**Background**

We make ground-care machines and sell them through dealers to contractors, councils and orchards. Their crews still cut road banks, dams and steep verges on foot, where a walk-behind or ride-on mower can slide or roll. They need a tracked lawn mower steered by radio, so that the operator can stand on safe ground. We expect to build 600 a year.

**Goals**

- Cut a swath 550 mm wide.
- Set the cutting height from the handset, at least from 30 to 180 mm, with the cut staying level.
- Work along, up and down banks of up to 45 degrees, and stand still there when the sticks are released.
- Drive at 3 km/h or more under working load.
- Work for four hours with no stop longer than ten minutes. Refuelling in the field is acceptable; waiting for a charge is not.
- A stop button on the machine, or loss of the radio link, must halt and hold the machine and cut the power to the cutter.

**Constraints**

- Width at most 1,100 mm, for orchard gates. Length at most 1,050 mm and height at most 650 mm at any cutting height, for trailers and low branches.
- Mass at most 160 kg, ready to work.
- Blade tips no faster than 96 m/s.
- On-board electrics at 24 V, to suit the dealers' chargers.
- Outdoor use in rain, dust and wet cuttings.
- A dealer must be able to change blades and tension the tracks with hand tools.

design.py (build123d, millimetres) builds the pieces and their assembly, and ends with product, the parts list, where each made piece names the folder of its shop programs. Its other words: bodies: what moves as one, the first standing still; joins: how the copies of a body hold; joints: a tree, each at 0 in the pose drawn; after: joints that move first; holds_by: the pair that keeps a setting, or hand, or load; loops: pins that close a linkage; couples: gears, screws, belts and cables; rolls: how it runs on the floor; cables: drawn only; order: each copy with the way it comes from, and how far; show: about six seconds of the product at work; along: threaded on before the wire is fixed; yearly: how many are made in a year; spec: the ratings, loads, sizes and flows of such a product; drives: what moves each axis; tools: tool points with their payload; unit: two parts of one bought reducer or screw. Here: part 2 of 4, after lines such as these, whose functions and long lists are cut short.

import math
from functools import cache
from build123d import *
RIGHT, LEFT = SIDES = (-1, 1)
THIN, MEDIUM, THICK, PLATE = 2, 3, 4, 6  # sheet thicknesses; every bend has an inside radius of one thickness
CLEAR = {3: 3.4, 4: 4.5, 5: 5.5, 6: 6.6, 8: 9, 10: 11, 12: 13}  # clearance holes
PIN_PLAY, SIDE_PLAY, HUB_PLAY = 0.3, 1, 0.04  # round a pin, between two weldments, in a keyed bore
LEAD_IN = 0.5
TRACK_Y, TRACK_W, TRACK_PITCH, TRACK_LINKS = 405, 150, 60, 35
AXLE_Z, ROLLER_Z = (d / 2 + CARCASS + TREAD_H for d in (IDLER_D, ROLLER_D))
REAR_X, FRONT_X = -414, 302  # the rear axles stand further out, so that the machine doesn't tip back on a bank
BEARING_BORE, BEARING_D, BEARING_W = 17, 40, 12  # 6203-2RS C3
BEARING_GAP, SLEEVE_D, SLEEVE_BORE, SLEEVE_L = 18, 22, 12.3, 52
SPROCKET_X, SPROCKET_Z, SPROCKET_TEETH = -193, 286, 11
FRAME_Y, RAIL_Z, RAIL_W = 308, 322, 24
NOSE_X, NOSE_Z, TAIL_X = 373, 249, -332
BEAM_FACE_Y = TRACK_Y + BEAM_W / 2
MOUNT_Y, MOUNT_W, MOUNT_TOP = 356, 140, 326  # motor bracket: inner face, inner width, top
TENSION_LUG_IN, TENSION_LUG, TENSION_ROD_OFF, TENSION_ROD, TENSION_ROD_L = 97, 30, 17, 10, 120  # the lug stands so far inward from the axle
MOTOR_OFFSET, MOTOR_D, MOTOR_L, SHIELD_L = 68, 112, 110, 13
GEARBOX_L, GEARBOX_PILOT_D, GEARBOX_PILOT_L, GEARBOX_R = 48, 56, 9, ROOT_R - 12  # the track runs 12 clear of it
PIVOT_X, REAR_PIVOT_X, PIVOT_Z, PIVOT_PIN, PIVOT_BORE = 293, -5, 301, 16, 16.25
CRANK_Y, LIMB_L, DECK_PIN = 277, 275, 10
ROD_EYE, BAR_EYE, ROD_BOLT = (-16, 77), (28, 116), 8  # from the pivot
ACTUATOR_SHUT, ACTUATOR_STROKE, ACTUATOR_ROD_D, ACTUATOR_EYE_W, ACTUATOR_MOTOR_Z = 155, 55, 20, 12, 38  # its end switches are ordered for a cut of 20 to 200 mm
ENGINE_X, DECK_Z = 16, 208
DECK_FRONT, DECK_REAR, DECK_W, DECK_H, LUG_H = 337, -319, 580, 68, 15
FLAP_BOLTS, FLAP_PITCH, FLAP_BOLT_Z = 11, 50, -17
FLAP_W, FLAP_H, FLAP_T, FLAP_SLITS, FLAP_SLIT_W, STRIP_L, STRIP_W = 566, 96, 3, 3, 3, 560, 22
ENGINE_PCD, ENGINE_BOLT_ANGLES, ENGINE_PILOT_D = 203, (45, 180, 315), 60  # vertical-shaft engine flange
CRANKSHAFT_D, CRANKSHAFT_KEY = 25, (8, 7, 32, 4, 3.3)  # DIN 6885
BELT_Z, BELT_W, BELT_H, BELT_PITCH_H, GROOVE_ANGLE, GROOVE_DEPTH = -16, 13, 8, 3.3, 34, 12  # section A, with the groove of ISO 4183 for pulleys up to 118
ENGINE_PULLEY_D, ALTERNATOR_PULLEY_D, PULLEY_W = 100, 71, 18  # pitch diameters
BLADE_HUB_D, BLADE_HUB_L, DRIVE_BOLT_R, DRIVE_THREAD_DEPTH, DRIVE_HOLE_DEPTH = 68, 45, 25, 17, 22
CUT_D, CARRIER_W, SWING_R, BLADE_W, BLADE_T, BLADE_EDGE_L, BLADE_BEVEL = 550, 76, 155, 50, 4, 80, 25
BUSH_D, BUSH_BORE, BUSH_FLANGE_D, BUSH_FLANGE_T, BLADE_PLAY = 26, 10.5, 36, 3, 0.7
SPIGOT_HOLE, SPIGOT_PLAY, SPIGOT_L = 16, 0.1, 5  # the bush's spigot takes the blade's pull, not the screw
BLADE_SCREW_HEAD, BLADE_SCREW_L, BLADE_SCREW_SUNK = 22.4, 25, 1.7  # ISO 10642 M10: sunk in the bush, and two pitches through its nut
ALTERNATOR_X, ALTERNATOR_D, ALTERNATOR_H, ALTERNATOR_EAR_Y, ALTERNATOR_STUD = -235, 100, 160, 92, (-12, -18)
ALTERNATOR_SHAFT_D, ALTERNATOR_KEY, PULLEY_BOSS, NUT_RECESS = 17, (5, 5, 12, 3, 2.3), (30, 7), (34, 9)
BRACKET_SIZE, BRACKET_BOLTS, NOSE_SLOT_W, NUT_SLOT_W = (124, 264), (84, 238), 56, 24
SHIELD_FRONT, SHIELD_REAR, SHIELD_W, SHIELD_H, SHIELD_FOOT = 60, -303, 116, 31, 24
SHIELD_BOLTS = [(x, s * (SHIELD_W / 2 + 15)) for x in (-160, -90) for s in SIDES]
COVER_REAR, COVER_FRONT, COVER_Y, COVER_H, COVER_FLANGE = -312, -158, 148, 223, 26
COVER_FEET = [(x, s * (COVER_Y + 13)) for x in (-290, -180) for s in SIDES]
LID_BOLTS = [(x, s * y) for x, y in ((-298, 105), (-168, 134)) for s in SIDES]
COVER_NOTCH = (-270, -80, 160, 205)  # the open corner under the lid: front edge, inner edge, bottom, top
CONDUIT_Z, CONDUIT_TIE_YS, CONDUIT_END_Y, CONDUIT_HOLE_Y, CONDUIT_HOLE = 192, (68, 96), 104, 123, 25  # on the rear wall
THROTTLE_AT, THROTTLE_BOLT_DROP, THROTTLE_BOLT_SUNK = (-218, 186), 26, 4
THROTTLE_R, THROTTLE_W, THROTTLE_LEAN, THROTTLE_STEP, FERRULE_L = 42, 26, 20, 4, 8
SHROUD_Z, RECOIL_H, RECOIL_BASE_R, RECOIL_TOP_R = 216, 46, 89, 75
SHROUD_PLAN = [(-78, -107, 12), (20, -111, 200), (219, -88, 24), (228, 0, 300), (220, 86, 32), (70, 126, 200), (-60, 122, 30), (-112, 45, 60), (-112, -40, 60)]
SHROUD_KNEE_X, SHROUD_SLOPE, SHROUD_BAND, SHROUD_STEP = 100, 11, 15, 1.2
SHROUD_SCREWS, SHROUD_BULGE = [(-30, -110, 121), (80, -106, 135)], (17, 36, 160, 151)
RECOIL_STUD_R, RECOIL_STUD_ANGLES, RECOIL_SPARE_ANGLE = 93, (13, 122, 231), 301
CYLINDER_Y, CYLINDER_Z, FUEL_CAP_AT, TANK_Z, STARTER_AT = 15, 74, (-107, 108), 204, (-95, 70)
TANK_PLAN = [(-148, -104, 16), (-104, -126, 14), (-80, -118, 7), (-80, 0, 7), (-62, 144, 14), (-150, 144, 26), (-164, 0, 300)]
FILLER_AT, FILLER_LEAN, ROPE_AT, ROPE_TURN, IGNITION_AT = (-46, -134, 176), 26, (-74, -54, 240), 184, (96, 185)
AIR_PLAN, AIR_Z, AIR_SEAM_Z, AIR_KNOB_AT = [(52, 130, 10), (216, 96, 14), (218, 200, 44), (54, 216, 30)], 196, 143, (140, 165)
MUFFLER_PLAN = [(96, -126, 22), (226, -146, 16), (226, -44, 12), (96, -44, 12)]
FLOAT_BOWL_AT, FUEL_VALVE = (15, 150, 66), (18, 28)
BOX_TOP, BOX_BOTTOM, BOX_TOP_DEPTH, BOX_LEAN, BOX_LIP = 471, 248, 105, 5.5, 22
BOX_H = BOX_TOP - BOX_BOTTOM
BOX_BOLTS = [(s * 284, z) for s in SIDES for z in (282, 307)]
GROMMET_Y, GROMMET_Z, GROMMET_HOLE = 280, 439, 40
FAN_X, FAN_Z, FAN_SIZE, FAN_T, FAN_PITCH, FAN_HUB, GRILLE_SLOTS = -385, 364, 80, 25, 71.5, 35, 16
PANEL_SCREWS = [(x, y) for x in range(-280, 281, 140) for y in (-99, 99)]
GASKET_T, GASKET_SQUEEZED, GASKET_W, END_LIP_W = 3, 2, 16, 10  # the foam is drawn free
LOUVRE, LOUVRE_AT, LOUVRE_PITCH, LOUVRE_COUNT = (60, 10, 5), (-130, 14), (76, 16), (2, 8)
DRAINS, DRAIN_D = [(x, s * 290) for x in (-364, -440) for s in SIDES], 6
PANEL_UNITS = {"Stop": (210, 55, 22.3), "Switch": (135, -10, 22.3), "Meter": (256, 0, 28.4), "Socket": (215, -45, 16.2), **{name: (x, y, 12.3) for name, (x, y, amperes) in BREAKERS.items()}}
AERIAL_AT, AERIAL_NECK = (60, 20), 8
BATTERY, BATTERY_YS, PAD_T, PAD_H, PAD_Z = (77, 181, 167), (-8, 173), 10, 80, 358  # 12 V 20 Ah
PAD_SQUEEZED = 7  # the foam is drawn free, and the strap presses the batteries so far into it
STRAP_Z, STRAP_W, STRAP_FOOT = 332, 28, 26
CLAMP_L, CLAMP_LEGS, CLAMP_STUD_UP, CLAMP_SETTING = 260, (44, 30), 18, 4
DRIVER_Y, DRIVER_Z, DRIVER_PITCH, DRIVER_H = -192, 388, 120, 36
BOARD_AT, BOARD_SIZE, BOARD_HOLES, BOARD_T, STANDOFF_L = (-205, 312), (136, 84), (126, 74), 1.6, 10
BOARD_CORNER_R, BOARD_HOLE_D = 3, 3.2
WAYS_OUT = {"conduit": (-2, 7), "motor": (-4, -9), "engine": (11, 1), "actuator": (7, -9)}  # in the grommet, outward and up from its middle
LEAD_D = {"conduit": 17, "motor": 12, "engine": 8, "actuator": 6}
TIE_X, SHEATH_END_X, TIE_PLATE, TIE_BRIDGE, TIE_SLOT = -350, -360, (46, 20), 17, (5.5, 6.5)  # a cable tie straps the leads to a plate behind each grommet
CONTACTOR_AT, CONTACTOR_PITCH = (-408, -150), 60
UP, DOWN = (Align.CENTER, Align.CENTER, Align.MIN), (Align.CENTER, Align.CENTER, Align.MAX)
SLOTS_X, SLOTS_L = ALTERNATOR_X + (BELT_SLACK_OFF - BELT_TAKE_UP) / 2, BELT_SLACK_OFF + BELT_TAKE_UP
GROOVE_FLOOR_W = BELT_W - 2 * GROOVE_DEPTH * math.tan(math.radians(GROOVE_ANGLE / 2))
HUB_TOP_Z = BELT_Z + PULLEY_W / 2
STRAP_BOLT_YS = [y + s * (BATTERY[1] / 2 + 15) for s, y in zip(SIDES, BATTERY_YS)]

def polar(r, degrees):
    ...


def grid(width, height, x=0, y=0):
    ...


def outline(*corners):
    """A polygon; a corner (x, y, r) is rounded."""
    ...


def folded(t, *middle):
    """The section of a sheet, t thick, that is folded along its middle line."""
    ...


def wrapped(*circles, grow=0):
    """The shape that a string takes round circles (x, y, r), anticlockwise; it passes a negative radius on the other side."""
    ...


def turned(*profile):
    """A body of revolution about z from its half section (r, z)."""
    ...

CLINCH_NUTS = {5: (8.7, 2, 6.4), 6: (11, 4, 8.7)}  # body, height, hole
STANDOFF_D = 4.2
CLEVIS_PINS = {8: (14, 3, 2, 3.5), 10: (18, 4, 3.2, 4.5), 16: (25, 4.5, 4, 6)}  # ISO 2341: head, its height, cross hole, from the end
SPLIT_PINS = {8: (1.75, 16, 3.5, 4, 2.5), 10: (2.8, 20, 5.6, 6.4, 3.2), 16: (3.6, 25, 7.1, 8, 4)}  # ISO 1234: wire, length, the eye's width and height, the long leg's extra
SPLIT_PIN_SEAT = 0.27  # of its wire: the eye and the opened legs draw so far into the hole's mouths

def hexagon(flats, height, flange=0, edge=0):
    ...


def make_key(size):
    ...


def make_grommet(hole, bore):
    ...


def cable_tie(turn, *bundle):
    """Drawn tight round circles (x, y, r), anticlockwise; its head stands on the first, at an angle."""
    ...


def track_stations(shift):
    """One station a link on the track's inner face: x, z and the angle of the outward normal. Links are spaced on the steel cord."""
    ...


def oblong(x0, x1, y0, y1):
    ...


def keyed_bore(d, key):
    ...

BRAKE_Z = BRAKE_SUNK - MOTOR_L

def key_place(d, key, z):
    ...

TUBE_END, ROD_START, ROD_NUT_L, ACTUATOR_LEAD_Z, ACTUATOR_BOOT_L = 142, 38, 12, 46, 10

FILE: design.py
@cache
def make_actuator_housing():
    gear_case = outline((-17, -17, 8), (17, -17, 8), (19.5, ACTUATOR_MOTOR_Z + 20, 17), (-19.5, ACTUATOR_MOTOR_Z + 20, 17))
    seam = offset(gear_case, -0.6)
    with BuildPart() as housing:
        extrude(Plane.YZ.offset(12) * gear_case, 22)
        fillet(housing.faces().sort_by(Axis.X)[0].edges(), 2)
        with BuildSketch(Plane.YZ.offset(27)):  # the seam of the gear case's lid
            Rectangle(60, 140)
            add(seam, mode=Mode.SUBTRACT)
        extrude(amount=0.6, mode=Mode.SUBTRACT)
        extrude(Plane.YZ.offset(34) * outline((-14.5, -16, 5), (14.5, -16, 5), (14.5, 18, 10), (-14.5, 18, 10)), TUBE_END - 45)
        with Locations(Plane.YZ.offset(34) * Location((0, ACTUATOR_MOTOR_Z))):
            Cylinder(19.4, 5, align=UP)
        with Locations(*[Plane.YZ.offset(34) * Location((s * 15, 20)) for s in SIDES]):
            Cylinder(3, 7, align=UP)
        with BuildSketch(Plane.XZ):
            Circle(9)
            Rectangle(13, 18, align=(Align.MIN, Align.CENTER))
            Circle((ROD_BOLT + PIN_PLAY) / 2, mode=Mode.SUBTRACT)
        extrude(amount=ACTUATOR_EYE_W / 2 - 0.2, both=True)
        with Locations(Plane.YZ.offset(ROD_START)):
            Cylinder(12.2, ROD_NUT_L + ACTUATOR_STROKE, align=UP, mode=Mode.SUBTRACT)
            Cylinder(ACTUATOR_ROD_D / 2 + 0.1, TUBE_END, align=UP, mode=Mode.SUBTRACT)
            Cylinder(4.5, 80, align=UP)  # lead screw
    return housing.part


@cache
def make_actuator_boot():
    with BuildPart() as boot:
        with Locations(Plane.YZ.offset(12) * Location((0, ACTUATOR_LEAD_Z))):
            add(turned((0, 0), (0, -ACTUATOR_BOOT_L), (4, -ACTUATOR_BOOT_L), (5, -3), (6.5, -3, 1), (6.5, 0)))
    return boot.part


@cache
def make_actuator_wiper_cap():
    with BuildPart() as cap:
        with BuildSketch(Plane.YZ.offset(TUBE_END - 11)):
            add(outline((-14.5, -16, 7), (14.5, -16, 7), (14.5, 18, 11), (-14.5, 18, 11)))
            Circle(ACTUATOR_ROD_D / 2 + 0.1, mode=Mode.SUBTRACT)
        extrude(amount=11)
    return cap.part


@cache
def make_actuator_motor():
    with BuildPart() as motor:
        with Locations(Plane.YZ.offset(39) * Location((0, ACTUATOR_MOTOR_Z))):
            Cylinder(19, 68, align=UP)
    return motor.part


@cache
def make_actuator_motor_cap():
    with BuildPart() as cap:
        with Locations(Plane.YZ.offset(107) * Location((0, ACTUATOR_MOTOR_Z))):
            add(turned((0, 0), (19, 0), (19, 5, 1.5), (7, 5), (6, 7), (0, 7)))
            with Locations((0, 13, 5), (0, -13, 5)):
                Cylinder(2.5, 1.5, align=UP)
    return cap.part


@cache
def make_actuator_rod():
    r, end = ACTUATOR_ROD_D / 2, ACTUATOR_SHUT + 10 - ROD_START
    with BuildPart() as rod:
        with Locations(Plane.YZ.offset(ROD_START)):
            add(turned((4.6, 0), (12, 0), (12, ROD_NUT_L), (r, ROD_NUT_L), (r, end - 1.5), (r - 1.5, end), (0, end), (0, 95), (8, 95), (8, ROD_NUT_L), (4.6, ROD_NUT_L)))
        with Locations(Plane.XZ * Location((ACTUATOR_SHUT, 0))):
            Hole((ROD_BOLT + PIN_PLAY) / 2)
    return rod.part


# ---------------------------------------------------------------- deck and cutter

ENGINE_BOLTS = [polar(ENGINE_PCD / 2, angle) for angle in ENGINE_BOLT_ANGLES]
FLAP_YS = [(k - (FLAP_BOLTS - 1) / 2) * FLAP_PITCH for k in range(FLAP_BOLTS)]


def make_deck():
    t, side, front, rear = MEDIUM, (DECK_W - MEDIUM) / 2, DECK_FRONT - MEDIUM / 2, DECK_REAR + MEDIUM / 2
    length = DECK_FRONT - DECK_REAR
    with BuildPart() as deck:
        extrude(Plane.YZ.offset(DECK_REAR + 2 * t) * folded(t, (-side, -DECK_H), (-side, -t / 2), (side, -t / 2), (side, -DECK_H)), length - 4 * t)
        extrude(Plane.XZ * folded(t, (rear, -DECK_H), (rear, -t / 2), (front, -t / 2), (front, -DECK_H)), DECK_W / 2 - 2 * t, both=True)
        with Locations(*[((front + rear) / 2, s * side, -2 * t) for s in SIDES]):
            Box(length, t, DECK_H - 2 * t, align=DOWN)
        with Locations((front, 0, -2 * t), (rear, 0, -2 * t)):
            Box(t, DECK_W - 2 * t - 1, DECK_H - 2 * t, align=DOWN)
        with Locations(*[Plane.YZ * Location((y, FLAP_BOLT_Z)) for y in FLAP_YS]):
            Hole(CLEAR[6] / 2)
        with Locations(Plane.XZ * Location((DECK_FRONT - 15, FLAP_BOLT_Z - 1))):
            Hole(4.5)
        with BuildSketch():
            Circle((ENGINE_PILOT_D + PIN_PLAY) / 2)
            with Locations(*ENGINE_BOLTS, *grid(*BRACKET_BOLTS, SLOTS_X)):
                Circle(CLEAR[8] / 2)
            with Locations(*COVER_FEET):
                Circle(CLEAR[6] / 2)
            with Locations(*SHIELD_BOLTS):
                Circle(CLINCH_NUTS[6][2] / 2)
            with Locations((SLOTS_X, 0)):
                SlotCenterToCenter(SLOTS_L, NOSE_SLOT_W)
                with GridLocations(0, 2 * ALTERNATOR_EAR_Y, 1, 2):
                    SlotCenterToCenter(SLOTS_L, NUT_SLOT_W)
        extrude(amount=-t, mode=Mode.SUBTRACT)
    return deck.part


@cache
def make_deck_lug():
    with BuildPart() as lug:
        with BuildSketch(Plane.XZ):
            add(wrapped((-11, -LUG_H, 0), (26, -LUG_H, 0), (23, 3 - LUG_H, 3), (0, 0, 11)))
            Circle((DECK_PIN + PIN_PLAY) / 2, mode=Mode.SUBTRACT)
        extrude(amount=PLATE / 2, both=True)
    return lug.part


@cache
def make_flap():
    """The row of bolts lies on the x axis."""
    with BuildPart() as flap:
        with BuildSketch():
            with Locations((0, (STRIP_W - FLAP_H) / 2)):
                RectangleRounded(FLAP_W, FLAP_H, 2)
            with GridLocations(FLAP_PITCH, 0, FLAP_BOLTS, 1):
                Circle(CLEAR[6] / 2, mode=Mode.SUBTRACT)
            with Locations((0, -FLAP_H)):
                with GridLocations(FLAP_W / (FLAP_SLITS + 1), 0, FLAP_SLITS, 1):
                    SlotOverall(2 * (FLAP_H - STRIP_W / 2 - 1), FLAP_SLIT_W, rotation=90, mode=Mode.SUBTRACT)
        extrude(amount=FLAP_T)
    return flap.part


@cache
def make_flap_strip():
    with BuildPart() as strip:
        with BuildSketch():
            RectangleRounded(STRIP_L, STRIP_W, 2)
            with GridLocations(FLAP_PITCH, 0, FLAP_BOLTS, 1):
                Circle(CLEAR[6] / 2, mode=Mode.SUBTRACT)
        extrude(amount=THIN)
    return strip.part


def v_groove(pitch_d):
    """The rim of a pulley about z = 0, from its lower face to its upper one."""
    rim = pitch_d / 2 + BELT_PITCH_H
    half = [(rim - GROOVE_DEPTH, GROOVE_FLOOR_W / 2), (rim, BELT_W / 2), (rim, PULLEY_W / 2 - LEAD_IN), (rim - LEAD_IN, PULLEY_W / 2)]
    return [(r, -z) for r, z in reversed(half)] + half


def make_blade_hub():
    """With the engine's pulley."""
    top, r = PULLEY_W / 2, BLADE_HUB_D / 2
    bottom = top - BLADE_HUB_L
    with BuildPart() as hub:
        add(turned((0, bottom), (r - LEAD_IN, bottom), (r, bottom + LEAD_IN), (r, -top, 2), *v_groove(ENGINE_PULLEY_D), (CRANKSHAFT_D / 2 + LEAD_IN, top), (CRANKSHAFT_D / 2 - LEAD_IN, top - 2 * LEAD_IN), (0, top - 2 * LEAD_IN)))
        extrude(keyed_bore(CRANKSHAFT_D, CRANKSHAFT_KEY), BLADE_HUB_L, both=True, mode=Mode.SUBTRACT)
        with Locations(*[(0, s * DRIVE_BOLT_R, bottom) for s in SIDES]):
            Cylinder(4, DRIVE_THREAD_DEPTH, align=UP, mode=Mode.SUBTRACT)
            Cylinder(3.4, DRIVE_HOLE_DEPTH, align=UP, mode=Mode.SUBTRACT)
    return hub.part


def make_alternator_pulley():
    """z = 0 is the belt's plane. It is."""
    face, boss, (recess_d, recess), bore = PULLEY_W / 2, PULLEY_BOSS[0] / 2, NUT_RECESS, ALTERNATOR_SHAFT_D / 2
    top = face + PULLEY_BOSS[1]
    with BuildPart() as pulley:
        add(turned((0, recess - face), (recess_d / 2, recess - face), (recess_d / 2, -face), *v_groove(ALTERNATOR_PULLEY_D), (boss, face, 1), (boss, top - LEAD_IN), (boss - LEAD_IN, top), (bore + LEAD_IN, top), (bore - LEAD_IN, top - 2 * LEAD_IN), (0, top - 2 * LEAD_IN)))
        extrude(keyed_bore(ALTERNATOR_SHAFT_D, ALTERNATOR_KEY), top, both=True, mode=Mode.SUBTRACT)
    return pulley.part


def make_v_belt():
    circles, low = [(0, 0, ENGINE_PULLEY_D / 2), (ALTERNATOR_X, 0, ALTERNATOR_PULLEY_D / 2)], BELT_W / 2 - BELT_H * math.tan(math.radians(GROOVE_ANGLE / 2))
    inside = BELT_PITCH_H - BELT_H
    with BuildPart() as belt:
        with BuildSketch(Plane.XZ):
            with Locations((ENGINE_PULLEY_D / 2, 0)):
                add(outline((BELT_PITCH_H, -BELT_W / 2), (BELT_PITCH_H, BELT_W / 2), (inside, low), (inside, -low)))
        sweep(path=wrapped(*circles).wire())
    return belt.part


def make_blade_carrier():
    with BuildPart() as carrier:
        with BuildSketch():
            add(wrapped((SWING_R, 0, BLADE_W / 2), (0, 0, CARRIER_W / 2), (-SWING_R, 0, BLADE_W / 2), (0, 0, CARRIER_W / 2)))
            Circle(10.3 / 2, mode=Mode.SUBTRACT)
            with Locations((-SWING_R, 0), (SWING_R, 0)):
                Circle(SPIGOT_HOLE / 2, mode=Mode.SUBTRACT)
            with Locations(*[(0, s * DRIVE_BOLT_R) for s in SIDES]):
                Circle(8.4 / 2, mode=Mode.SUBTRACT)
        extrude(amount=PLATE)
    return carrier.part


BLADE_TIP = math.sqrt((CUT_D / 2) ** 2 - (BLADE_W / 2) ** 2) - SWING_R
BLADE_LAND = 0.4


def blade_blank():
    with BuildPart() as blank:
        with BuildSketch():
            Circle(BLADE_W / 2)
            Rectangle(BLADE_TIP, BLADE_W, align=(Align.MIN, Align.CENTER))
            Circle((BUSH_D + BLADE_PLAY) / 2, mode=Mode.SUBTRACT)
        extrude(amount=BLADE_T)
    return blank.part


@cache
def make_swing_blade():
    """It turns clockwise seen from above, so its edge is at -y."""
    rise = BLADE_T - BLADE_LAND
    run = rise / math.tan(math.radians(BLADE_BEVEL))
    with BuildPart() as blade:
        add(blade_blank())
        extrude(Plane.YZ.offset(BLADE_TIP) * outline((-BLADE_W / 2, BLADE_LAND), (run - BLADE_W / 2, BLADE_T), (-BLADE_W / 2, BLADE_T)), -BLADE_EDGE_L, mode=Mode.SUBTRACT)
    return blade.part


@cache
def make_blade_bush():
    """z = 0 is the top of its flange."""
    r, bore, flange, spigot, sink = BUSH_D / 2, BUSH_BORE / 2, BUSH_FLANGE_D / 2, (SPIGOT_HOLE - SPIGOT_PLAY) / 2, BLADE_SCREW_HEAD / 2 + BLADE_SCREW_SUNK
    shoulder = BLADE_T + BLADE_PLAY
    top = shoulder + SPIGOT_L
    return turned((sink, -BUSH_FLANGE_T), (flange, -BUSH_FLANGE_T), (flange, 0), (r, 0), (r, shoulder), (spigot, shoulder), (spigot, top - LEAD_IN), (spigot - LEAD_IN, top), (bore, top), (bore, sink - bore - BUSH_FLANGE_T))


def make_belt_shield():
    """A closed tray."""
    t, wall, foot, floor = THIN, (SHIELD_W + THIN) / 2, SHIELD_W / 2 + SHIELD_FOOT, THIN / 2 - SHIELD_H
    rear, front = SHIELD_REAR + t / 2, SHIELD_FRONT - t / 2
    with BuildPart() as shield:
        extrude(Plane.YZ.offset(SHIELD_REAR + 2 * t) * folded(t, (-foot, -t / 2), (-wall, -t / 2), (-wall, floor), (wall, floor), (wall, -t / 2), (foot, -t / 2)), SHIELD_FRONT - SHIELD_REAR - 4 * t)
        extrude(Plane.XZ * folded(t, (rear, -LEAD_IN), (rear, floor), (front, floor), (front, -LEAD_IN)), SHIELD_W / 2 - t, both=True)
        with Locations((rear, 0, -LEAD_IN), (front, 0, -LEAD_IN)):  # the ends close the corners
            Box(t, SHIELD_W + 2 * t, SHIELD_H - 2 * t - LEAD_IN, align=DOWN)
        Hole(BLADE_HUB_D / 2 + 2)
        with Locations(*SHIELD_BOLTS):
            Hole(CLEAR[6] / 2)
    return shield.part


def make_alternator_bracket():
    with BuildPart() as bracket:
        with BuildSketch():
            RectangleRounded(*BRACKET_SIZE, 10)
            SlotCenterToCenter(SLOTS_L, NOSE_SLOT_W, mode=Mode.SUBTRACT)
            with Locations(*grid(*BRACKET_BOLTS)):
                Circle(CLEAR[8] / 2, mode=Mode.SUBTRACT)
            with GridLocations(0, 2 * ALTERNATOR_EAR_Y, 1, 2):
                SlotCenterToCenter(SLOTS_L, CLEAR[8], mode=Mode.SUBTRACT)
        extrude(amount=PLATE)
    return bracket.part


ALTERNATOR_EAR_T = 14


def make_alternator_housing():
    r, h = ALTERNATOR_D / 2, ALTERNATOR_H
    with BuildPart() as housing:
        add(turned((10, -5), (24, -5), (26, 0), (r - 4, 0, 4), (r, 30), (r, 58), (r - 2, 58), (r - 2, 84), (r, 84), (r, 128, 6), (r - 8, 132), (r - 8, h, 8), (0, h), (0, 126), (8.6, 126), (8.6, 110), (r - 14, 110), (r - 14, 26), (10, 26)))
        extrude(outline((-32, -28), (-12, -ALTERNATOR_EAR_Y - 12, 10), (12, -ALTERNATOR_EAR_Y - 12, 10), (32, -28), (32, 28), (12, ALTERNATOR_EAR_Y + 12, 10), (-12, ALTERNATOR_EAR_Y + 12, 10), (-32, 28)), ALTERNATOR_EAR_T)
        Cylinder(10, 60, mode=Mode.SUBTRACT)
        with Locations((0, ALTERNATOR_EAR_Y), (0, -ALTERNATOR_EAR_Y)):
            Hole(CLEAR[8] / 2)
        with Locations((0, 0, 42), (0, 0, 102)):
            with PolarLocations(r, 16, start_angle=11):
                Box(12, 7, 22, mode=Mode.SUBTRACT)
        with Locations((*ALTERNATOR_STUD, h)):  # output stud
            Cylinder(8, 4, align=UP)
            Cylinder(4, 12, align=UP)
    return housing.part


PULLEY_SEAT_Z = BELT_Z + PULLEY_W / 2 + PULLEY_BOSS[1] - PLATE
PULLEY_NUT_Z = BELT_Z - PULLEY_W / 2 + NUT_RECESS[1] - PLATE
ALTERNATOR_KEY_Z = (PULLEY_SEAT_Z + PULLEY_NUT_Z) / 2


def make_alternator_rotor():
    r, end, magnets = ALTERNATOR_SHAFT_D / 2, PULLEY_NUT_Z - 13.5, ALTERNATOR_D / 2 - 15
    with BuildPart() as rotor:
        add(turned((0, end), (6, end), (6, PULLEY_NUT_Z + 1), (r, PULLEY_NUT_Z + 1), (r, PULLEY_SEAT_Z), (9.95, PULLEY_SEAT_Z), (9.95, 26.1), (15, 26.1), (15, 34), (magnets, 34, 3), (magnets, 102, 3), (15, 102), (15, 109.9), (8.55, 109.9), (8.55, 124), (0, 124)))
        with Locations(key_place(ALTERNATOR_SHAFT_D, ALTERNATOR_KEY, ALTERNATOR_KEY_Z)):
            add(make_key(ALTERNATOR_KEY), mode=Mode.SUBTRACT)
    return rotor.part


def cover_wall(side):
    """A side wall of the alternator's cover, in the deck's coordinates."""
    t, y, top = THIN, side * (COVER_Y - THIN / 2), COVER_H - THIN / 2
    step = COVER_REAR + COVER_FLANGE + 1
    with BuildPart() as wall:
        extrude(Plane.YZ.offset(COVER_REAR) * folded(t, (side * (COVER_Y - COVER_FLANGE), top), (y, top), (y, t / 2), (side * (COVER_Y + COVER_FLANGE - t), t / 2)), COVER_FRONT - COVER_REAR)
        with BuildSketch(Plane.XZ):
            add(outline(*oblong(COVER_REAR, step, COVER_H - 2 * t, COVER_H)))
            with Locations(((COVER_REAR + COVER_FRONT) / 2, 110)):
                with GridLocations(16, 44, 8, 2 if side == RIGHT else 4):
                    SlotOverall(32, 6, rotation=90)
            if side == RIGHT:
                add(outline((COVER_REAR, COVER_NOTCH[2]), (COVER_NOTCH[0], COVER_NOTCH[2], 6), (COVER_NOTCH[0], COVER_H), (COVER_REAR, COVER_H)))
                with Locations(THROTTLE_AT, (THROTTLE_AT[0] + THROTTLE_BOLT_DROP, THROTTLE_AT[1] - 12)):
                    Circle(CLEAR[6] / 2)
        extrude(amount=2 * COVER_Y, both=True, mode=Mode.SUBTRACT)
        with Locations(*COVER_FEET):
            Hole(CLEAR[6] / 2)
        with Locations(*LID_BOLTS):
            Hole(CLINCH_NUTS[6][2] / 2)
    return wall.part


def make_right_cover_wall():
    return cover_wall(RIGHT)


def make_left_cover_wall():
    return cover_wall(LEFT)


def make_rear_cover_wall():
    t, (edge, bottom, top) = THIN, COVER_NOTCH[1:]
    with BuildPart() as wall:
        extrude(Plane.XZ * folded(t, (COVER_REAR + t / 2, 0), (COVER_REAR + t / 2, COVER_H - t / 2), (COVER_REAR + COVER_FLANGE, COVER_H - t / 2)), COVER_Y - t, both=True)
        with BuildSketch(Plane.YZ.offset(COVER_REAR)):
            add(outline((-COVER_Y, bottom), (edge, bottom, 6), (edge, top, 6), (-COVER_Y, top)))
            with Locations((CONDUIT_HOLE_Y, CONDUIT_Z)):
                Circle(CONDUIT_HOLE / 2)
            with Locations(*[(y, CONDUIT_Z + s * LEAD_D["conduit"] / 2) for y in CONDUIT_TIE_YS for s in SIDES]):
                RectangleRounded(TIE_SLOT[1], TIE_SLOT[0], 0.5)
        extrude(amount=t, mode=Mode.SUBTRACT)
        with Locations(*LID_BOLTS):
            Hole(CLINCH_NUTS[6][2] / 2)
    return wall.part


@cache
def make_conduit_tie():
    """About the conduit, with the cover's rear wall at +x."""
    r = LEAD_D["conduit"] / 2
    return cable_tie(100, (0, 0, r), *[(r + THIN - 1, s * (r - 2), 1) for s in SIDES])


def make_cover_lid():
    rear, front = COVER_REAR + 5, COVER_FRONT + 1
    with BuildPart() as lid:
        with BuildSketch():  # its front edge is drawn back round the fuel tank
            add(outline((rear, -COVER_Y, 3), (front, -COVER_Y, 3), (front, -120, 6), (front - 17, -88, 30), (front - 17, 88, 30), (front, 120, 6), (front, COVER_Y, 3), (rear, COVER_Y, 3)))
            with Locations(*LID_BOLTS):
                Circle(CLEAR[6] / 2, mode=Mode.SUBTRACT)
        extrude(amount=THIN)
    return lid.part


def make_throttle_housing():
    """About the lever's pivot: z is outward from the wall, y is up."""
    r, w, step = THROTTLE_R, THROTTLE_W, THROTTLE_STEP
    with BuildPart() as housing:
        extrude(outline((-r, -24, 8), (r, -24, 8), (r, r, r - 1), (-r, r, r - 1)), w - step)
        fillet(housing.faces().sort_by(Axis.Z)[-1].edges(), 1)
        extrude(outline((step - r, -22, 6), (r - step, -22, 6), (r - step, r - step, r - step - 1), (step - r, r - step, r - step - 1)), w)
        fillet(housing.faces().sort_by(Axis.Z)[-1].edges(), 1.5)
        with Locations((0, 0, w / 2)):
            Cylinder(14, 4.4, mode=Mode.SUBTRACT)
            extrude(Plane.XY.offset(w / 2) * outline((-12, 0), (12, 0), (42, 44), (-42, 44)), 2.2, both=True, mode=Mode.SUBTRACT)
        with Locations((0, 0, w), (THROTTLE_BOLT_DROP, -12, w)):
            CounterBoreHole(3.1, 8, THROTTLE_BOLT_SUNK)
    return housing.part


def make_throttle_ferrule():
    with BuildPart() as ferrule:
        with Locations(Plane.YZ.offset(THROTTLE_R) * Location((-12, THROTTLE_W / 2))):
            Cylinder(4, FERRULE_L, align=UP)
    return ferrule.part


def make_throttle_lever():
    with BuildPart() as lever:
        with BuildSketch():
            add(wrapped((0, 0, 12), (0, 58, 5)))
            Circle(3.1, mode=Mode.SUBTRACT)
        extrude(amount=2, both=True)
        loft([Plane.XZ.offset(-52) * outline((-6, -4, 2), (6, -4, 2), (6, 4, 2), (-6, 4, 2)), Plane.XZ.offset(-86) * outline((-6, -7, 2), (6, -7, 2), (6, 7, 2), (-6, 7, 2))])
        with Locations((0, 88, 0)):
            add(turned((0, -25), (7.5, -25, 4), (8.5, 0), (7.5, 25, 4), (0, 25)))
    return lever.part


# ---------------------------------------------------------------- engine (bought), 224 cc with a vertical shaft

CRANKSHAFT_END_Z = HUB_TOP_Z - BLADE_HUB_L + 1
CRANKSHAFT_KEY_Z = HUB_TOP_Z - 22
NOSE_PLANE = Plane((SHROUD_KNEE_X, 0, SHROUD_Z)).rotated((0, SHROUD_SLOPE, 0))
FILLER_PLANE = Plane(FILLER_AT).rotated((FILLER_LEAN, 0, 0))
ROPE_PLANE = Plane(ROPE_AT, (*polar(1, ROPE_TURN - 90), 0), (*polar(1, ROPE_TURN), 0))


def rounded_block(plan, z0, z1, top, bottom=0):
    with BuildPart() as block:
        extrude(Plane.XY.offset(z0) * outline(*plan), z1 - z0)
        fillet(block.faces().sort_by(Axis.Z)[-1].edges(), top)
        if bottom:
            fillet(block.faces().sort_by(Axis.Z)[0].edges(), bottom)
    return block.part


def knurled_cap(d, height, flutes):
    with BuildPart() as cap:
        add(turned((0, 0), (d / 2, 0), (d / 2, height - 2, 2), (0, height)))
        with PolarLocations(d / 2 + 0.04 * d, flutes):
            Cylinder(0.085 * d, 3 * height, mode=Mode.SUBTRACT)
    return cap.part


@cache
def make_crankcase():
    barrel = Plane.YZ * Location((CYLINDER_Y, CYLINDER_Z))
    with BuildPart() as case:
        with BuildSketch():
            Circle(88)
            with Locations(*ENGINE_BOLTS):
                Circle(17)
                Circle(4, mode=Mode.SUBTRACT)
        extrude(amount=16)
        add(turned((0, -4), (ENGINE_PILOT_D / 2, -4), (ENGINE_PILOT_D / 2, 0), (80, 0), (84, 60), (82, 122, 12), (0, 122)))
        with Locations(barrel):
            with Locations((0, 0, 60)):
                Cylinder(42, 110, align=UP)
            with Locations(*[(0, 0, 92 + 9 * k) for k in range(8)]):  # cooling fins
                Box(98, 98, 3)
        extrude(Plane.YZ.offset(164) * outline(*[(CYLINDER_Y + a, CYLINDER_Z + b, 10) for a, b in oblong(-47, 47, -47, 56)]), 50)
        with Locations(Plane.XZ * Location((188, CYLINDER_Z))):  # exhaust port
            Cylinder(15, 44, align=UP)
        with Locations(Plane((205, CYLINDER_Y, 126), z_dir=(1, 0, 1))):  # spark plug
            Cylinder(7, 24, align=UP)
        with Locations((-20, -90, 84)):  # bracket for the throttle cable
            Box(60, 30, 3)
        add(turned((0, 14), (72, 14), (76, 60), (74, 110, 8), (0, 110)), mode=Mode.SUBTRACT)
        with Locations(barrel):
            Cylinder(35, 164, align=UP, mode=Mode.SUBTRACT)
        Hole(15.05)
    return case.part


def make_crankshaft():
    """With its webs, flywheel, cooling fan and starter cup."""
    r, end = CRANKSHAFT_D / 2, CRANKSHAFT_END_Z
    with BuildPart() as shaft:
        add(turned((0, end + 26), (5, end + 26), (5, end), (r - LEAD_IN, end), (r, end + LEAD_IN), (r, HUB_TOP_Z), (15, HUB_TOP_Z), (15, 14.1), (22, 14.1), (22, 44), (55, 44), (55, 60), (22, 60), (22, 88), (55, 88), (55, 104), (22, 104),
                   (22, 109.9), (15, 109.9), (15, 150), (66, 150), (66, 130), (82, 130), (82, 166), (26, 166), (26, 228), (0, 228)))
        with Locations((0, 0, 166)):
            with PolarLocations(66, 14):
                Box(30, 2.5, 32, align=UP)
        with Locations(key_place(CRANKSHAFT_D, CRANKSHAFT_KEY, CRANKSHAFT_KEY_Z)):
            add(make_key(CRANKSHAFT_KEY), mode=Mode.SUBTRACT)
    return shaft.part


def make_valve_cover():
    with BuildPart() as cover:
        with Locations(Plane.YZ.offset(214) * Location((CYLINDER_Y, CYLINDER_Z))):
            add(rounded_block([(a, b, 12) for a, b in oblong(-46, 46, -46, 46)], 0, 4, 1))
            add(rounded_block([(-38, -18, 10), (-18, -40, 10), (18, -40, 10), (38, -18, 10), (38, 38, 14), (-38, 38, 14)], 3, 30, 6))
            with Locations(*[(a, b, 4) for a, b in grid(76, 76)]):
                add(hexagon(9, 5))
    return cover.part


def shroud_profile():
    fall = 135 * math.tan(math.radians(SHROUD_SLOPE))
    return outline((-120, 100), (SHROUD_KNEE_X + 135, 100), (SHROUD_KNEE_X + 135, SHROUD_Z - fall), (SHROUD_KNEE_X, SHROUD_Z, 150), (-120, SHROUD_Z))


@cache
def shroud_body():
    """Its top stands a step above a band round the edge."""
    with BuildPart() as top:
        with BuildSketch(Plane.XY.offset(150)):
            add(outline(*SHROUD_PLAN))
            offset(amount=-SHROUD_BAND)
        extrude(amount=SHROUD_Z)
        extrude(Plane.XZ * shroud_profile(), 150, both=True, mode=Mode.INTERSECT)
    with BuildPart() as body:
        extrude(Plane.XY.offset(112) * outline(*SHROUD_PLAN), SHROUD_Z)
        extrude(Plane.XZ * Pos(0, -SHROUD_STEP) * shroud_profile(), 150, both=True, mode=Mode.INTERSECT)
        walls = body.faces().filter_by(lambda face: abs(face.normal_at().Z) < 0.1)
        fillet([edge for face in walls for edge in face.edges() if edge.bounding_box().min.Z > 150], 9)
        add(top.part)
    return body.part

def make_shroud():
    def raised(height, *corners):
        return extrude(NOSE_PLANE.offset(-2) * outline(*corners), height + 2, dir=NOSE_PLANE.z_dir, taper=40, mode=Mode.PRIVATE)

    with BuildPart() as shroud:
        add(shroud_body())
        add(Pos(SHROUD_BULGE[:3]) * Solid.make_sphere(SHROUD_BULGE[3]) & Solid.make_box(120, 20, 90, Plane((-43, -120, 113))))  # the fan's scroll
        with Locations(*[Plane(at, z_dir=(0, 1, 0)) for at in SHROUD_SCREWS]):
            Cylinder(7, 4, align=UP)
        add(raised(2, (0, -80), (120, -47), (120, 47), (0, 90)))  # the nose's panel and its two arrows
        add(raised(4, (2, -46), (102, -2), (102, 18), (44, 62), (36, 48), (80, 8), (2, -26)))
        add(raised(4, (1, -14), (54, 6), (54, 20), (1, 78)))
        with BuildSketch(Plane.XY.offset(SHROUD_Z + 1)):  # gills
            with Locations(*[(x, y) for x in (74, 82, 90, 98) for y in (-91, 98)]):
                SlotOverall(16, 2.5, rotation=90)
        extrude(amount=-2.5, mode=Mode.SUBTRACT)
        with BuildSketch(Plane.XY.offset(112)):  # the skirt over the cylinder's fins
            add(outline(*SHROUD_PLAN))
            add(outline(*oblong(12, 92, -120, -100)), mode=Mode.INTERSECT)
        extrude(amount=-44)
        extrude(Plane.XZ * outline((92, 112), (240, 112), (240, 162), (200, 152, 40), (102, 152, 16)), 150, both=True, mode=Mode.SUBTRACT)
        with BuildSketch(Plane.XY.offset(115)):
            add(outline(*SHROUD_PLAN))
            offset(amount=-3)
        extrude(amount=68, mode=Mode.SUBTRACT)
        add(turned((0, 150), (90, 150), (90, SHROUD_Z - 3), (68, SHROUD_Z - 3), (68, SHROUD_Z + 9), (0, SHROUD_Z + 9)), mode=Mode.SUBTRACT)
        with Locations((0, 0, SHROUD_Z)):  # the starter's seat
            Cylinder(RECOIL_STUD_R + 10, 9, align=UP, mode=Mode.SUBTRACT)
        with Locations((0, 0, 100)):
            Cylinder(82.4, 20, align=UP, mode=Mode.SUBTRACT)
        with Locations((70, CYLINDER_Y, 100)):
            Box(30, 60, 20, align=UP, mode=Mode.SUBTRACT)
        with Locations(Plane.XZ.offset(90) * Location(IGNITION_AT)):
            Cylinder(4.5, 30, align=UP, mode=Mode.SUBTRACT)
        add(make_crankcase(), mode=Mode.SUBTRACT)
    return shroud.part


def make_recoil_starter():
    """z = 0 is the shroud's top."""
    base, top, h = RECOIL_BASE_R, RECOIL_TOP_R, RECOIL_H
    lugs = sorted([*RECOIL_STUD_ANGLES, RECOIL_SPARE_ANGLE])
    with BuildPart() as cover:
        add(turned((base - 2.5, 0), (base + 4, 0), (base + 4, 3), (base - 1, 3), (top, h, 5), (0, h), (0, h - 2.5), (top - 2, h - 2.5, 3)))
        with BuildSketch(Plane.XY.offset(h), mode=Mode.PRIVATE) as sector:
            with GridLocations(0, 7.6, 1, 7):
                Rectangle(66, 4.4, align=(Align.MIN, Align.CENTER))
            add(outline((6, 0), (86, -46), (86, 46)), mode=Mode.INTERSECT)
            Circle(66, mode=Mode.INTERSECT)
            Circle(35, mode=Mode.SUBTRACT)
        slots = extrude(sector.sketch, -4, mode=Mode.PRIVATE)
        add([slots.rotate(Axis.Z, RECOIL_SPARE_ANGLE + 30 + 60 * k) for k in range(6)], mode=Mode.SUBTRACT)
        add(turned((0, 13), (58, 13), (58, 27), (20, 27), (20, h - 2), (31, h - 2), (31, h + 1), (0, h + 1)))  # rope reel and badge
        with Locations(*[polar(RECOIL_STUD_R, angle) for angle in lugs]):
            Cylinder(9, 3, align=UP)
            with Locations((0, 0, 3)):
                Cylinder(7.2, 20, align=UP, mode=Mode.SUBTRACT)
        with Locations(polar(RECOIL_STUD_R, RECOIL_SPARE_ANGLE)):
            Hole(3.3)
        with Locations(Pos(0, 0, -SHROUD_Z) * ROPE_PLANE.location):
            add(turned((0, -24), (15, -20), (8, 0), (0, 0)))
        with BuildSketch(Plane.XZ, mode=Mode.PRIVATE) as rows:
            with Locations(*[(80, 9 + 6.6 * k) for k in range(5)]):
                Rectangle(26, 4.4)
        column = revolve(rows.sketch, Axis.Z, 11, mode=Mode.PRIVATE)
        for start, end in zip(lugs, [*lugs[1:], lugs[0] + 360]):
            count = int((end - start - 17) / 13)
            turns = [(start + end) / 2 + 13 * (k - count / 2) + 1 for k in range(count)]
            add([column.rotate(Axis.Z, turn) for turn in turns if not 186 < turn < 222], clean=False, mode=Mode.SUBTRACT)
    return cover.part


@cache
def make_recoil_nut():
    with BuildPart() as nut:
        add(hexagon(10, 6, 13.6, 1.1))
        Cylinder(3, 8.5, align=UP)
    return nut.part


@cache
def make_shroud_screw():
    return hexagon(8, 5, 11, 1)


def make_engine_plug():
    """It lies along z."""
    with BuildPart() as plug:
        add(rounded_block([(a, b, 2) for a, b in oblong(-4.5, 4.5, -4, 4)], 0, 12, 1))
    return plug.part


def make_starter_handle():
    """The rope leaves along -z; x is along the grip."""
    with BuildPart() as handle:
        loft([Plane.XY * outline(*[(a, b, 5.5) for a, b in oblong(-6, 6, -6, 6)]), Plane.XY.offset(40) * outline(*[(a, b, 6) for a, b in oblong(-11, 11, -8, 8)]), Plane.XY.offset(54) * outline(*[(a, b, 7) for a, b in oblong(-20, 20, -9, 9)])])
        with Locations(Plane.YZ * Location((0, 60))):
            add(rounded_block([(a, b, 7) for a, b in oblong(-10, 10, -11, 11)], -32, 32, 5, 5))
    return handle.part


def make_fuel_tank():
    with BuildPart() as tank:
        add(rounded_block(TANK_PLAN, 104, TANK_Z, 6, 6))
        with Locations((*FUEL_CAP_AT, TANK_Z - 1)):
            Cone(30, 24, 17, align=UP)
        with Locations(Plane((-116, -56, TANK_Z + 26), z_dir=(0.15, 1, 0))):  # room for the hand at the starter's grip
            add(turned((0, -46), (40, -46, 24), (40, 46, 24), (0, 46)), mode=Mode.SUBTRACT)
        extrude(Plane.XY.offset(108) * outline(*SHROUD_PLAN), TANK_Z - 100, mode=Mode.SUBTRACT)
        with Locations((0, 0, 100)):
            Cylinder(86, 20, align=UP, mode=Mode.SUBTRACT)
    return tank.part


def make_fuel_cap():
    return knurled_cap(62, 19, 10)


def make_oil_filler():
    x, y, z = FILLER_AT
    knee = y + 26 * math.tan(math.radians(FILLER_LEAN))
    with BuildPart() as filler:
        with BuildLine() as way:
            FilletPolyline(FILLER_AT, (x, knee, z - 26), (x, knee, 45), (x, -68, 45), radius=24)
        with BuildSketch(FILLER_PLANE):
            Circle(11)
        sweep(path=way.line)
        with Locations(FILLER_PLANE):
            add(knurled_cap(42, 13, 14))
        add(make_crankcase(), mode=Mode.SUBTRACT)
    return filler.part


def make_air_cleaner():
    with BuildPart() as cleaner:
        add(rounded_block(AIR_PLAN, 95, AIR_Z, 9, 6))
        with BuildSketch(Plane.XY.offset(AIR_SEAM_Z)):  # the lid's rim
            add(outline(*AIR_PLAN))
            offset(amount=3)
        extrude(amount=3, both=True)
        with Locations((*AIR_KNOB_AT, AIR_Z)):
            Cylinder(8, 4, align=UP)
            with Locations((0, 0, 4)):
                add(knurled_cap(38, 10, 6))
        extrude(Plane.XY.offset(108) * outline(*SHROUD_PLAN), AIR_Z, mode=Mode.SUBTRACT)
    return cleaner.part


def make_muffler():
    with BuildPart() as muffler:
        add(rounded_block(MUFFLER_PLAN, 35, 133, 10, 8))
        with Locations(Plane.YZ.offset(226) * Location((-96, 62))):
            Cylinder(12, 5, align=UP)
            Cylinder(10, 60, mode=Mode.SUBTRACT)
        extrude(Plane.XY.offset(111) * outline(*oblong(60, 108, -114, -40)), 40, mode=Mode.SUBTRACT)
    return muffler.part


def make_carburettor():
    with BuildPart() as carburettor:
        with Locations(Plane.YZ.offset(-20) * Location((150, 120))):
            Cylinder(16, 70, align=UP)
        with Locations(FLOAT_BOWL_AT):
            add(turned((0, 0), (22, 0, 8), (22, 40), (14, 46), (0, 46)))
        with BuildLine() as way:
            FilletPolyline((20, 150, 80), (188, 150, 80), (188, CYLINDER_Y + 47, 80), radius=50)
        with BuildSketch(Plane.YZ.offset(20) * Location((150, 80))):
            Circle(12)
        sweep(path=way.line)
    return carburettor.part


def make_fuel_valve():
    """It shuts the main jet unless its coil is fed."""
    r, length = FUEL_VALVE[0] / 2, FUEL_VALVE[1]
    with BuildPart() as valve:
        with Locations(FLOAT_BOWL_AT):
            add(turned((0, 0), (0, -length), (r, -length, 2), (r, -5), (6, -5), (6, 0)))
    return valve.part


def make_starter_motor():
    with BuildPart() as starter:
        with Locations(STARTER_AT):
            add(turned((0, 20), (28, 20, 4), (28, 92), (0, 92)))
            with Locations((-30, 14, 56)):  # solenoid
                Cylinder(13, 36, align=UP)
        extrude(Plane.XY.offset(92) * wrapped((*STARTER_AT, 28), (-62, 46, 14)), 8)
        add(turned((0, 0), (80, 0), (84, 60), (82, 122), (0, 122)), mode=Mode.SUBTRACT)
    return starter.part


# ---------------------------------------------------------------- control box; its origin is the middle of its lower front edge

BOX_Y, LIP_SUNK = FRAME_Y - THIN, THIN + GASKET_SQUEEZED
COVER_SIZE = (2 * BOX_Y - 1, BOX_H - 3)
END_LIP_L, END_LIP_RISE = (BOX_H - 2 * BOX_LIP) / math.cos(math.radians(BOX_LEAN)), (LIP_SUNK + THIN / 2) * math.tan(math.radians(BOX_LEAN))
TIE_PLATE_TOP = WAYS_OUT["motor"][1] - LEAD_D["motor"] / 2
SIDE_LEADS = {RIGHT: ("conduit", "engine", "motor", "actuator"), LEFT: ("motor", "actuator")}


def box_back(z, inset=0):
    lean = math.radians(BOX_LEAN)
    return inset / math.cos(lean) - BOX_TOP_DEPTH - (BOX_H - z) * math.tan(lean), z


PANEL = Plane((box_back(BOX_H / 2)[0], 0, BOX_H / 2), (0, -1, 0), (-polar(1, BOX_LEAN)[0], 0, polar(1, BOX_LEAN)[1]))
BATTERY_TOP = BOX_BOTTOM + THIN + BATTERY[2]
BATTERY_STUDS = [(y, STRAP_Z) for y in STRAP_BOLT_YS] + [(y, BATTERY_TOP + CLAMP_STUD_UP) for y in BATTERY_YS]
STANDOFFS = grid(*BOARD_HOLES, *BOARD_AT)
BOX_WALL_HOLES = [(y, z, CLEAR[8]) for y, z in BOX_BOLTS] + [(s * GROMMET_Y, GROMMET_Z, GROMMET_HOLE) for s in SIDES] + [(y, z, 6) for y, z in BATTERY_STUDS]
BOX_WALL_HOLES += [(DRIVER_Y + s * DRIVER_PITCH / 2, DRIVER_Z, CLEAR[5]) for s in SIDES] + [(y, z, STANDOFF_D) for y, z in STANDOFFS]
CONTACTOR_SCREWS = [(CONTACTOR_AT[0], CONTACTOR_AT[1] + s * CONTACTOR_PITCH / 2) for s in SIDES]


def make_box_body():
    t, lip = THIN, LIP_SUNK + THIN / 2
    with BuildPart() as box:
        extrude(Plane.XZ * folded(t, box_back(BOX_H - BOX_LIP, lip), box_back(BOX_H - t / 2, lip), (-t / 2, BOX_H - t / 2), (-t / 2, t / 2), box_back(t / 2, lip), box_back(BOX_LIP, lip)), BOX_Y, both=True)
        for y, z, d in BOX_WALL_HOLES:
            with Locations(Plane.YZ * Location((y, z - BOX_BOTTOM))):
                Hole(d / 2, t)
        with Locations(*[(x - TAIL_X, y, t) for x, y in CONTACTOR_SCREWS]):
            Hole(CLEAR[5] / 2, t)
        with Locations(*[(x - TAIL_X, y, t) for x, y in DRAINS]):
            Hole(DRAIN_D / 2, t)
        with Locations(*[PANEL.offset(-LIP_SUNK) * Location(at) for at in PANEL_SCREWS]):
            Hole(CLINCH_NUTS[5][2] / 2, t)
    return box.part


@cache
def make_box_end():
    with BuildPart() as wall:
        with BuildSketch(Plane.XZ):
            add(outline(box_back(0), (0, 0, 2 * THIN), (0, BOX_H, 2 * THIN), box_back(BOX_H)))
            with Locations((FAN_X - TAIL_X, FAN_Z - BOX_BOTTOM)):
                with PolarLocations(0, GRILLE_SLOTS):
                    add(wrapped((12.2, 0, 1.2), (33, 0, 3.5)), mode=Mode.SUBTRACT)
                with Locations(*grid(FAN_PITCH, FAN_PITCH)):
                    Circle(CLEAR[4] / 2, mode=Mode.SUBTRACT)
        extrude(amount=THIN / 2, both=True)
    return wall.part


@cache
def make_end_lip():
    with BuildPart() as lip:
        Box(END_LIP_W, END_LIP_L - 0.4, THIN, align=UP)
    return lip.part


@cache
def make_tie_plate():
    """About the grommet's axis, with x outward."""
    wall, half = BOX_Y - GROMMET_Y, TIE_PLATE[1] / 2
    with BuildPart() as plate:
        with BuildSketch():
            add(outline((wall, -half), (wall, half), (wall - TIE_PLATE[0], half, 3), (wall - TIE_PLATE[0], -half, 3)))
            with GridLocations(TIE_BRIDGE + TIE_SLOT[0], 0, 2, 1):
                RectangleRounded(*TIE_SLOT, 0.5, mode=Mode.SUBTRACT)
        extrude(amount=THIN)
    return plate.part


def lead_circles(*names):
    return [(*WAYS_OUT[name], LEAD_D[name] / 2) for name in names]


UNDER_TIE_PLATE = [(s * (TIE_BRIDGE + 1) / 2, TIE_PLATE_TOP - THIN + 1, 1) for s in SIDES]


def make_right_box_tie():
    return cable_tie(170, *lead_circles("conduit"), *UNDER_TIE_PLATE, *lead_circles("engine"))


def make_left_box_tie():
    return cable_tie(120, *lead_circles("motor"), *UNDER_TIE_PLATE, *lead_circles("actuator"))


ENGINE_LEAD_UP = (LEAD_D["engine"] + LEAD_D["actuator"]) / 2


@cache
def make_lead_tie():
    return cable_tie(110, (0, ENGINE_LEAD_UP, LEAD_D["engine"] / 2), (0, 0, LEAD_D["actuator"] / 2))


def box_grommet(side):
    """A blind grommet, with its skin pierced for each lead."""
    with BuildPart() as grommet:
        add(make_grommet(GROMMET_HOLE, 32))
        with BuildSketch(Plane.XY.offset(1.4)):
            Circle(17)
            for out, up, r in lead_circles(*SIDE_LEADS[side]):
                with Locations((side * out, up)):
                    Circle(r, mode=Mode.SUBTRACT)
        extrude(amount=0.8)
    return grommet.part


def make_right_box_grommet():
    return box_grommet(RIGHT)


def make_left_box_grommet():
    return box_grommet(LEFT)


def louvre_hood():
    length, width, height = LOUVRE
    with BuildPart() as hood:
        extrude(Plane.YZ * outline((-width / 2, 0), (width / 2, 0), (-width / 2, height)), length / 2, both=True)
        extrude(Plane.XZ * outline((-length / 2, 0), (length / 2, 0), (length / 2 - height, height), (height - length / 2, height)), width / 2, both=True, mode=Mode.INTERSECT)
    return hood.part


def make_box_cover():
    """z = 0 is its outer face."""
    hood = louvre_hood()
    with BuildPart() as cover:
        with BuildSketch():
            Rectangle(*COVER_SIZE)
            with Locations(*PANEL_SCREWS):
                Circle(CLEAR[5] / 2, mode=Mode.SUBTRACT)
            for x, y, d in [*PANEL_UNITS.values(), (*AERIAL_AT, AERIAL_NECK + PIN_PLAY)]:
                with Locations((x, y)):
                    Circle(d / 2, mode=Mode.SUBTRACT)
        extrude(amount=-THIN)
        for z, mode in ((0, Mode.ADD), (-THIN, Mode.SUBTRACT)):
            with Locations((*LOUVRE_AT, z)):
                with GridLocations(*LOUVRE_PITCH, *LOUVRE_COUNT):
                    add(hood, mode=mode)
    return cover.part


def make_box_gasket():
    """z = 0 is the cover's inner face."""
    width, height = COVER_SIZE[0], 2 * PANEL_SCREWS[-1][1] + GASKET_W
    with BuildPart() as gasket:
        with BuildSketch():
            Rectangle(width, height)
            Rectangle(2 * (BOX_Y - END_LIP_W), height - 2 * GASKET_W, mode=Mode.SUBTRACT)
            with Locations(*PANEL_SCREWS):
                Circle(CLEAR[5] / 2, mode=Mode.SUBTRACT)
        extrude(amount=-GASKET_T)
    return gasket.part


def make_battery_strap():
    """x = 0 is the inside of the box's front wall."""
    t, depth = THIN, -PAD_SQUEEZED - BATTERY[0] - THIN / 2
    right, left = (y + s * (BATTERY[1] + t + 1) / 2 for s, y in zip(SIDES, BATTERY_YS))
    with BuildPart() as strap:
        extrude(folded(t, (-t / 2, right - STRAP_FOOT), (-t / 2, right), (depth, right), (depth, left), (-t / 2, left), (-t / 2, left + STRAP_FOOT)), STRAP_W / 2, both=True)
        with Locations(*[Plane.YZ * Location((y, 0)) for y in STRAP_BOLT_YS]):
            Hole(CLEAR[6] / 2, t)
    return strap.part


def make_battery_clamp():
    """Its corner lies on the batteries, against the box's front wall."""
    t = THIN
    with BuildPart() as clamp:
        extrude(Plane.XZ * folded(t, (-CLAMP_LEGS[0], t / 2), (-t / 2, t / 2), (-t / 2, CLAMP_LEGS[1])), CLAMP_L / 2, both=True)
        with BuildSketch(Plane.YZ):  # slots take up the batteries' height
            with Locations(*[(y - sum(BATTERY_YS) / 2, CLAMP_STUD_UP) for y in BATTERY_YS]):
                SlotCenterToCenter(CLAMP_SETTING, CLEAR[6], rotation=90)
        extrude(amount=-t, mode=Mode.SUBTRACT)
    return clamp.part


def make_battery_pad():
    with BuildPart() as pad:
        with BuildSketch():
            RectangleRounded(2 * BATTERY[1] - 20, PAD_H, 4)
        extrude(amount=PAD_T)
    return pad.part


BATTERY_POST = (-24, 77, 158)


@cache
def make_battery():
    with BuildPart() as battery:
        add(rounded_block([(a, b, 4) for a, b in oblong(-BATTERY[0] / 2, BATTERY[0] / 2, -BATTERY[1] / 2, BATTERY[1] / 2)], 0, BATTERY[2], 1.5))
        with Locations(*[(BATTERY_POST[0], s * BATTERY_POST[1], BATTERY_POST[2] - 6) for s in SIDES]):
            Box(30, 30, 20, align=UP, mode=Mode.SUBTRACT)
            Cylinder(6, 6, align=UP)
    return battery.part


def make_fan_frame():
    with BuildPart() as frame:
        with BuildSketch(Plane.XY, Plane.XY.offset(FAN_T - 4)):
            RectangleRounded(FAN_SIZE, FAN_SIZE, 3.5)
        extrude(amount=4)
        Cylinder(FAN_SIZE / 2 - 0.2, FAN_T, align=UP)
        with Locations(*grid(FAN_PITCH, FAN_PITCH)):
            Cylinder(4, FAN_T, align=UP)
        Hole(38.2)
        Cylinder(FAN_HUB / 2, 3, align=UP)
        with PolarLocations(28, 4):
            Box(23, 4, 3, align=UP)
        with Locations(*grid(FAN_PITCH, FAN_PITCH)):
            Hole(2.15)
    return frame.part


def make_fan_rotor():
    with BuildPart() as rotor:
        add(turned((0, 3.4), (FAN_HUB / 2, 3.4), (FAN_HUB / 2, FAN_T - 0.5, 1.4), (0, FAN_T - 0.5)))
        with Locations((0, 0, 14)):
            with PolarLocations(25, 7):
                Box(22, 22, 1, rotation=(48, 0, 0))
    return rotor.part


def make_motor_driver():
    """z = 0 is its base."""
    with BuildPart() as driver:
        Box(DRIVER_PITCH + 14, 62, 8, align=UP)
        Box(104, 62, DRIVER_H - 12, align=UP)
        with GridLocations(9, 0, 11, 1):  # heat sink
            Box(2, 34, DRIVER_H, align=UP)
        with GridLocations(0, 50, 1, 2):  # terminal strips
            Box(100, 12, DRIVER_H, align=UP)
        with GridLocations(DRIVER_PITCH, 0, 2, 1):
            Hole(2.5)
    return driver.part


CONTACTOR_H = 62


def make_contactor():
    with BuildPart() as contactor:
        with BuildSketch():
            SlotCenterToCenter(CONTACTOR_PITCH, 16, rotation=90)
            with GridLocations(0, CONTACTOR_PITCH, 1, 2):
                Circle(2.5, mode=Mode.SUBTRACT)
        extrude(amount=8)
        add(turned((0, 0), (20, 0), (20, CONTACTOR_H - 12, 3), (0, CONTACTOR_H - 12)))
        with GridLocations(0, 22, 1, 2):
            Cylinder(4, CONTACTOR_H, align=UP)
    return contactor.part


def panel_unit(neck, collar, front, behind):
    """It goes through the cover from outside; z = 0 is the cover's face."""
    return turned((0, -behind), (neck / 2 - LEAD_IN, -behind), (neck / 2, LEAD_IN - behind), (neck / 2, 0), (collar / 2, 0), (collar / 2, front, 1), (0, front))


@cache
def make_panel_nut(neck):
    with BuildPart() as nut:
        add(hexagon(neck + 5, 4))
        Hole(neck / 2)
    return nut.part


STOP_TRAVEL = 5


def make_stop_body():
    with BuildPart() as body:
        add(panel_unit(22, 29.5, 11, 13))
        with Locations((0, 0, 11)):
            Hole(9.15, STOP_TRAVEL + 1)
    return body.part


def make_stop_head():
    return turned((0, 10), (9, 10), (9, 20), (20, 20, 1.5), (20, 39, 9.5), (0, 39))


def make_stop_contacts():
    with BuildPart() as contacts:
        add(rounded_block([(a, b, 2) for a, b in oblong(-14.7, 14.7, -14.7, 14.7)], -19, -13, 0.5))
        with Locations((0, 0, -19)):
            with GridLocations(10, 0, 2, 1):
                Box(9.7, 38, 28, align=DOWN)
    return contacts.part


def make_main_switch():
    with BuildPart() as switch:
        add(panel_unit(22, 36, 8, 34))
        with Locations((0, 0, 8)):
            add(rounded_block([(a, b, 4) for a, b in oblong(-5, 5, -21, 21)], 0, 16, 2))
    return switch.part


def make_voltmeter():
    return panel_unit(28, 37, 5, 30)


@cache
def make_breaker():
    with BuildPart() as breaker:
        add(panel_unit(12, 17, 4, 30))
        Cylinder(3.5, 10, align=UP)
    return breaker.part


def make_charging_socket():
    """Its contacts are sleeves, sunk in the insulator."""
    with BuildPart() as socket:
        add(panel_unit(16, 19, 9, 14))
        with Locations((0, 0, 9)):
            with GridLocations(6, 0, 2, 1):
                Hole(1.1, 10)
    return socket.part


def make_socket_cap():
    """It is stretched over the socket's collar."""
    return turned((9.25, 2), (11, 2), (11, 11, 1.5), (0, 11), (0, 9), (9.25, 9))


def make_aerial():
    with BuildPart() as aerial:
        add(panel_unit(AERIAL_NECK, 13, 6, 8))
        add(turned((0, 6), (5, 6), (4, 44, 3), (0, 44)))
    return aerial.part


def make_receiver():
    """It screws onto the aerial's neck from inside."""
    with BuildPart() as receiver:
        add(rounded_block([(a, b, 2) for a, b in oblong(-12, 36, -12, 12)], -18, -THIN, 0.5, 1))
        with Locations((0, 0, -THIN)):
            Hole(AERIAL_NECK / 2, 8)
    return receiver.part


def make_control_board():
    with BuildPart() as board:
        with BuildSketch():
            RectangleRounded(*BOARD_SIZE, BOARD_CORNER_R)
            with Locations(*grid(*BOARD_HOLES)):
                Circle(BOARD_HOLE_D / 2, mode=Mode.SUBTRACT)
        extrude(amount=BOARD_T)
    return board.part


# ---------------------------------------------------------------- where things stand; in every list the right side comes first

AHEAD, BEHIND, ABOVE, BELOW = (1, 0, 0), (-1, 0, 0), (0, 0, 1), (0, 0, -1)


def facing(at, z_dir, x_dir=None):
    return Plane(origin=at, x_dir=x_dir, z_dir=z_dir).location


def outward(s, x, y, z):
    """On side s, with z pointing away from the middle and y up."""
    return facing((x, s * y, z), (0, s, 0), (-s, 0, 0))


def under(x, y, z):
    return facing((x, y, z), BELOW, AHEAD)


def split_pin_place(d, length):
    return facing((SPLIT_PIN_SEAT * SPLIT_PINS[d][0] - d / 2, 0, CLEVIS_PINS[d][3] - length), BEHIND, (0, 1, 0))


AXLES = [(REAR_X, AXLE_Z), (0, ROLLER_Z), (FRONT_X, AXLE_Z)]
WHEELS = [outward(s, x, TRACK_Y, z) for s in SIDES for x, z in AXLES]
IDLER_WHEELS, ROLLER_WHEELS = (1, 3, 4, 6), (2, 5)
BEARING_SEATS = [wheel * Pos(0, 0, z) for wheel in WHEELS for z in (-BEARING_GAP / 2 - BEARING_W, BEARING_GAP / 2)]
TENSIONERS = [(s, end, x) for s in SIDES for end, x in zip(SIDES, (REAR_X, FRONT_X))]
TENSION_TABS = [facing((x, s * BEAM_FACE_Y, AXLE_Z), (0, s, 0), (end, 0, 0)) for s, end, x in TENSIONERS]
TENSION_Y = BEAM_FACE_Y + TENSION_ROD_OFF
GEARMOTORS = [outward(s, SPROCKET_X, MOUNT_Y, SPROCKET_Z) for s in SIDES]
MOTORS = [place * Pos(0, MOTOR_OFFSET, -GEARBOX_L) for place in GEARMOTORS]
BRAKES = [place * under(0, 0, BRAKE_Z) for place in MOTORS]
TOOTH_ANGLE = next(angle for x, z, angle in track_stations(TRACK_PITCH / 2) if 90 < angle < 125) - 360 / SPROCKET_TEETH
TOOTH_WAY = (polar(1, TOOTH_ANGLE)[0], 0, polar(1, TOOTH_ANGLE)[1])
OUTPUT_SHAFTS = [facing((SPROCKET_X, s * MOUNT_Y, SPROCKET_Z), (0, s, 0), TOOTH_WAY) for s in SIDES]
SPROCKETS = [place * Pos(0, 0, TRACK_Y - MOUNT_Y) for place in OUTPUT_SHAFTS]
PIVOTS = [(s, x) for s in SIDES for x in (PIVOT_X, REAR_PIVOT_X)]
PIVOT_PIN_L, DECK_PIN_L, ACTUATOR_PIN_L, FORK_PIN_L = 45, 24, 26, 22
PIVOT_PINS = [outward(s, x, FRAME_Y, PIVOT_Z) for s, x in PIVOTS]
LUG_Y, LUG_Z = CRANK_Y - PLATE - SIDE_PLAY, DECK_Z + LUG_H
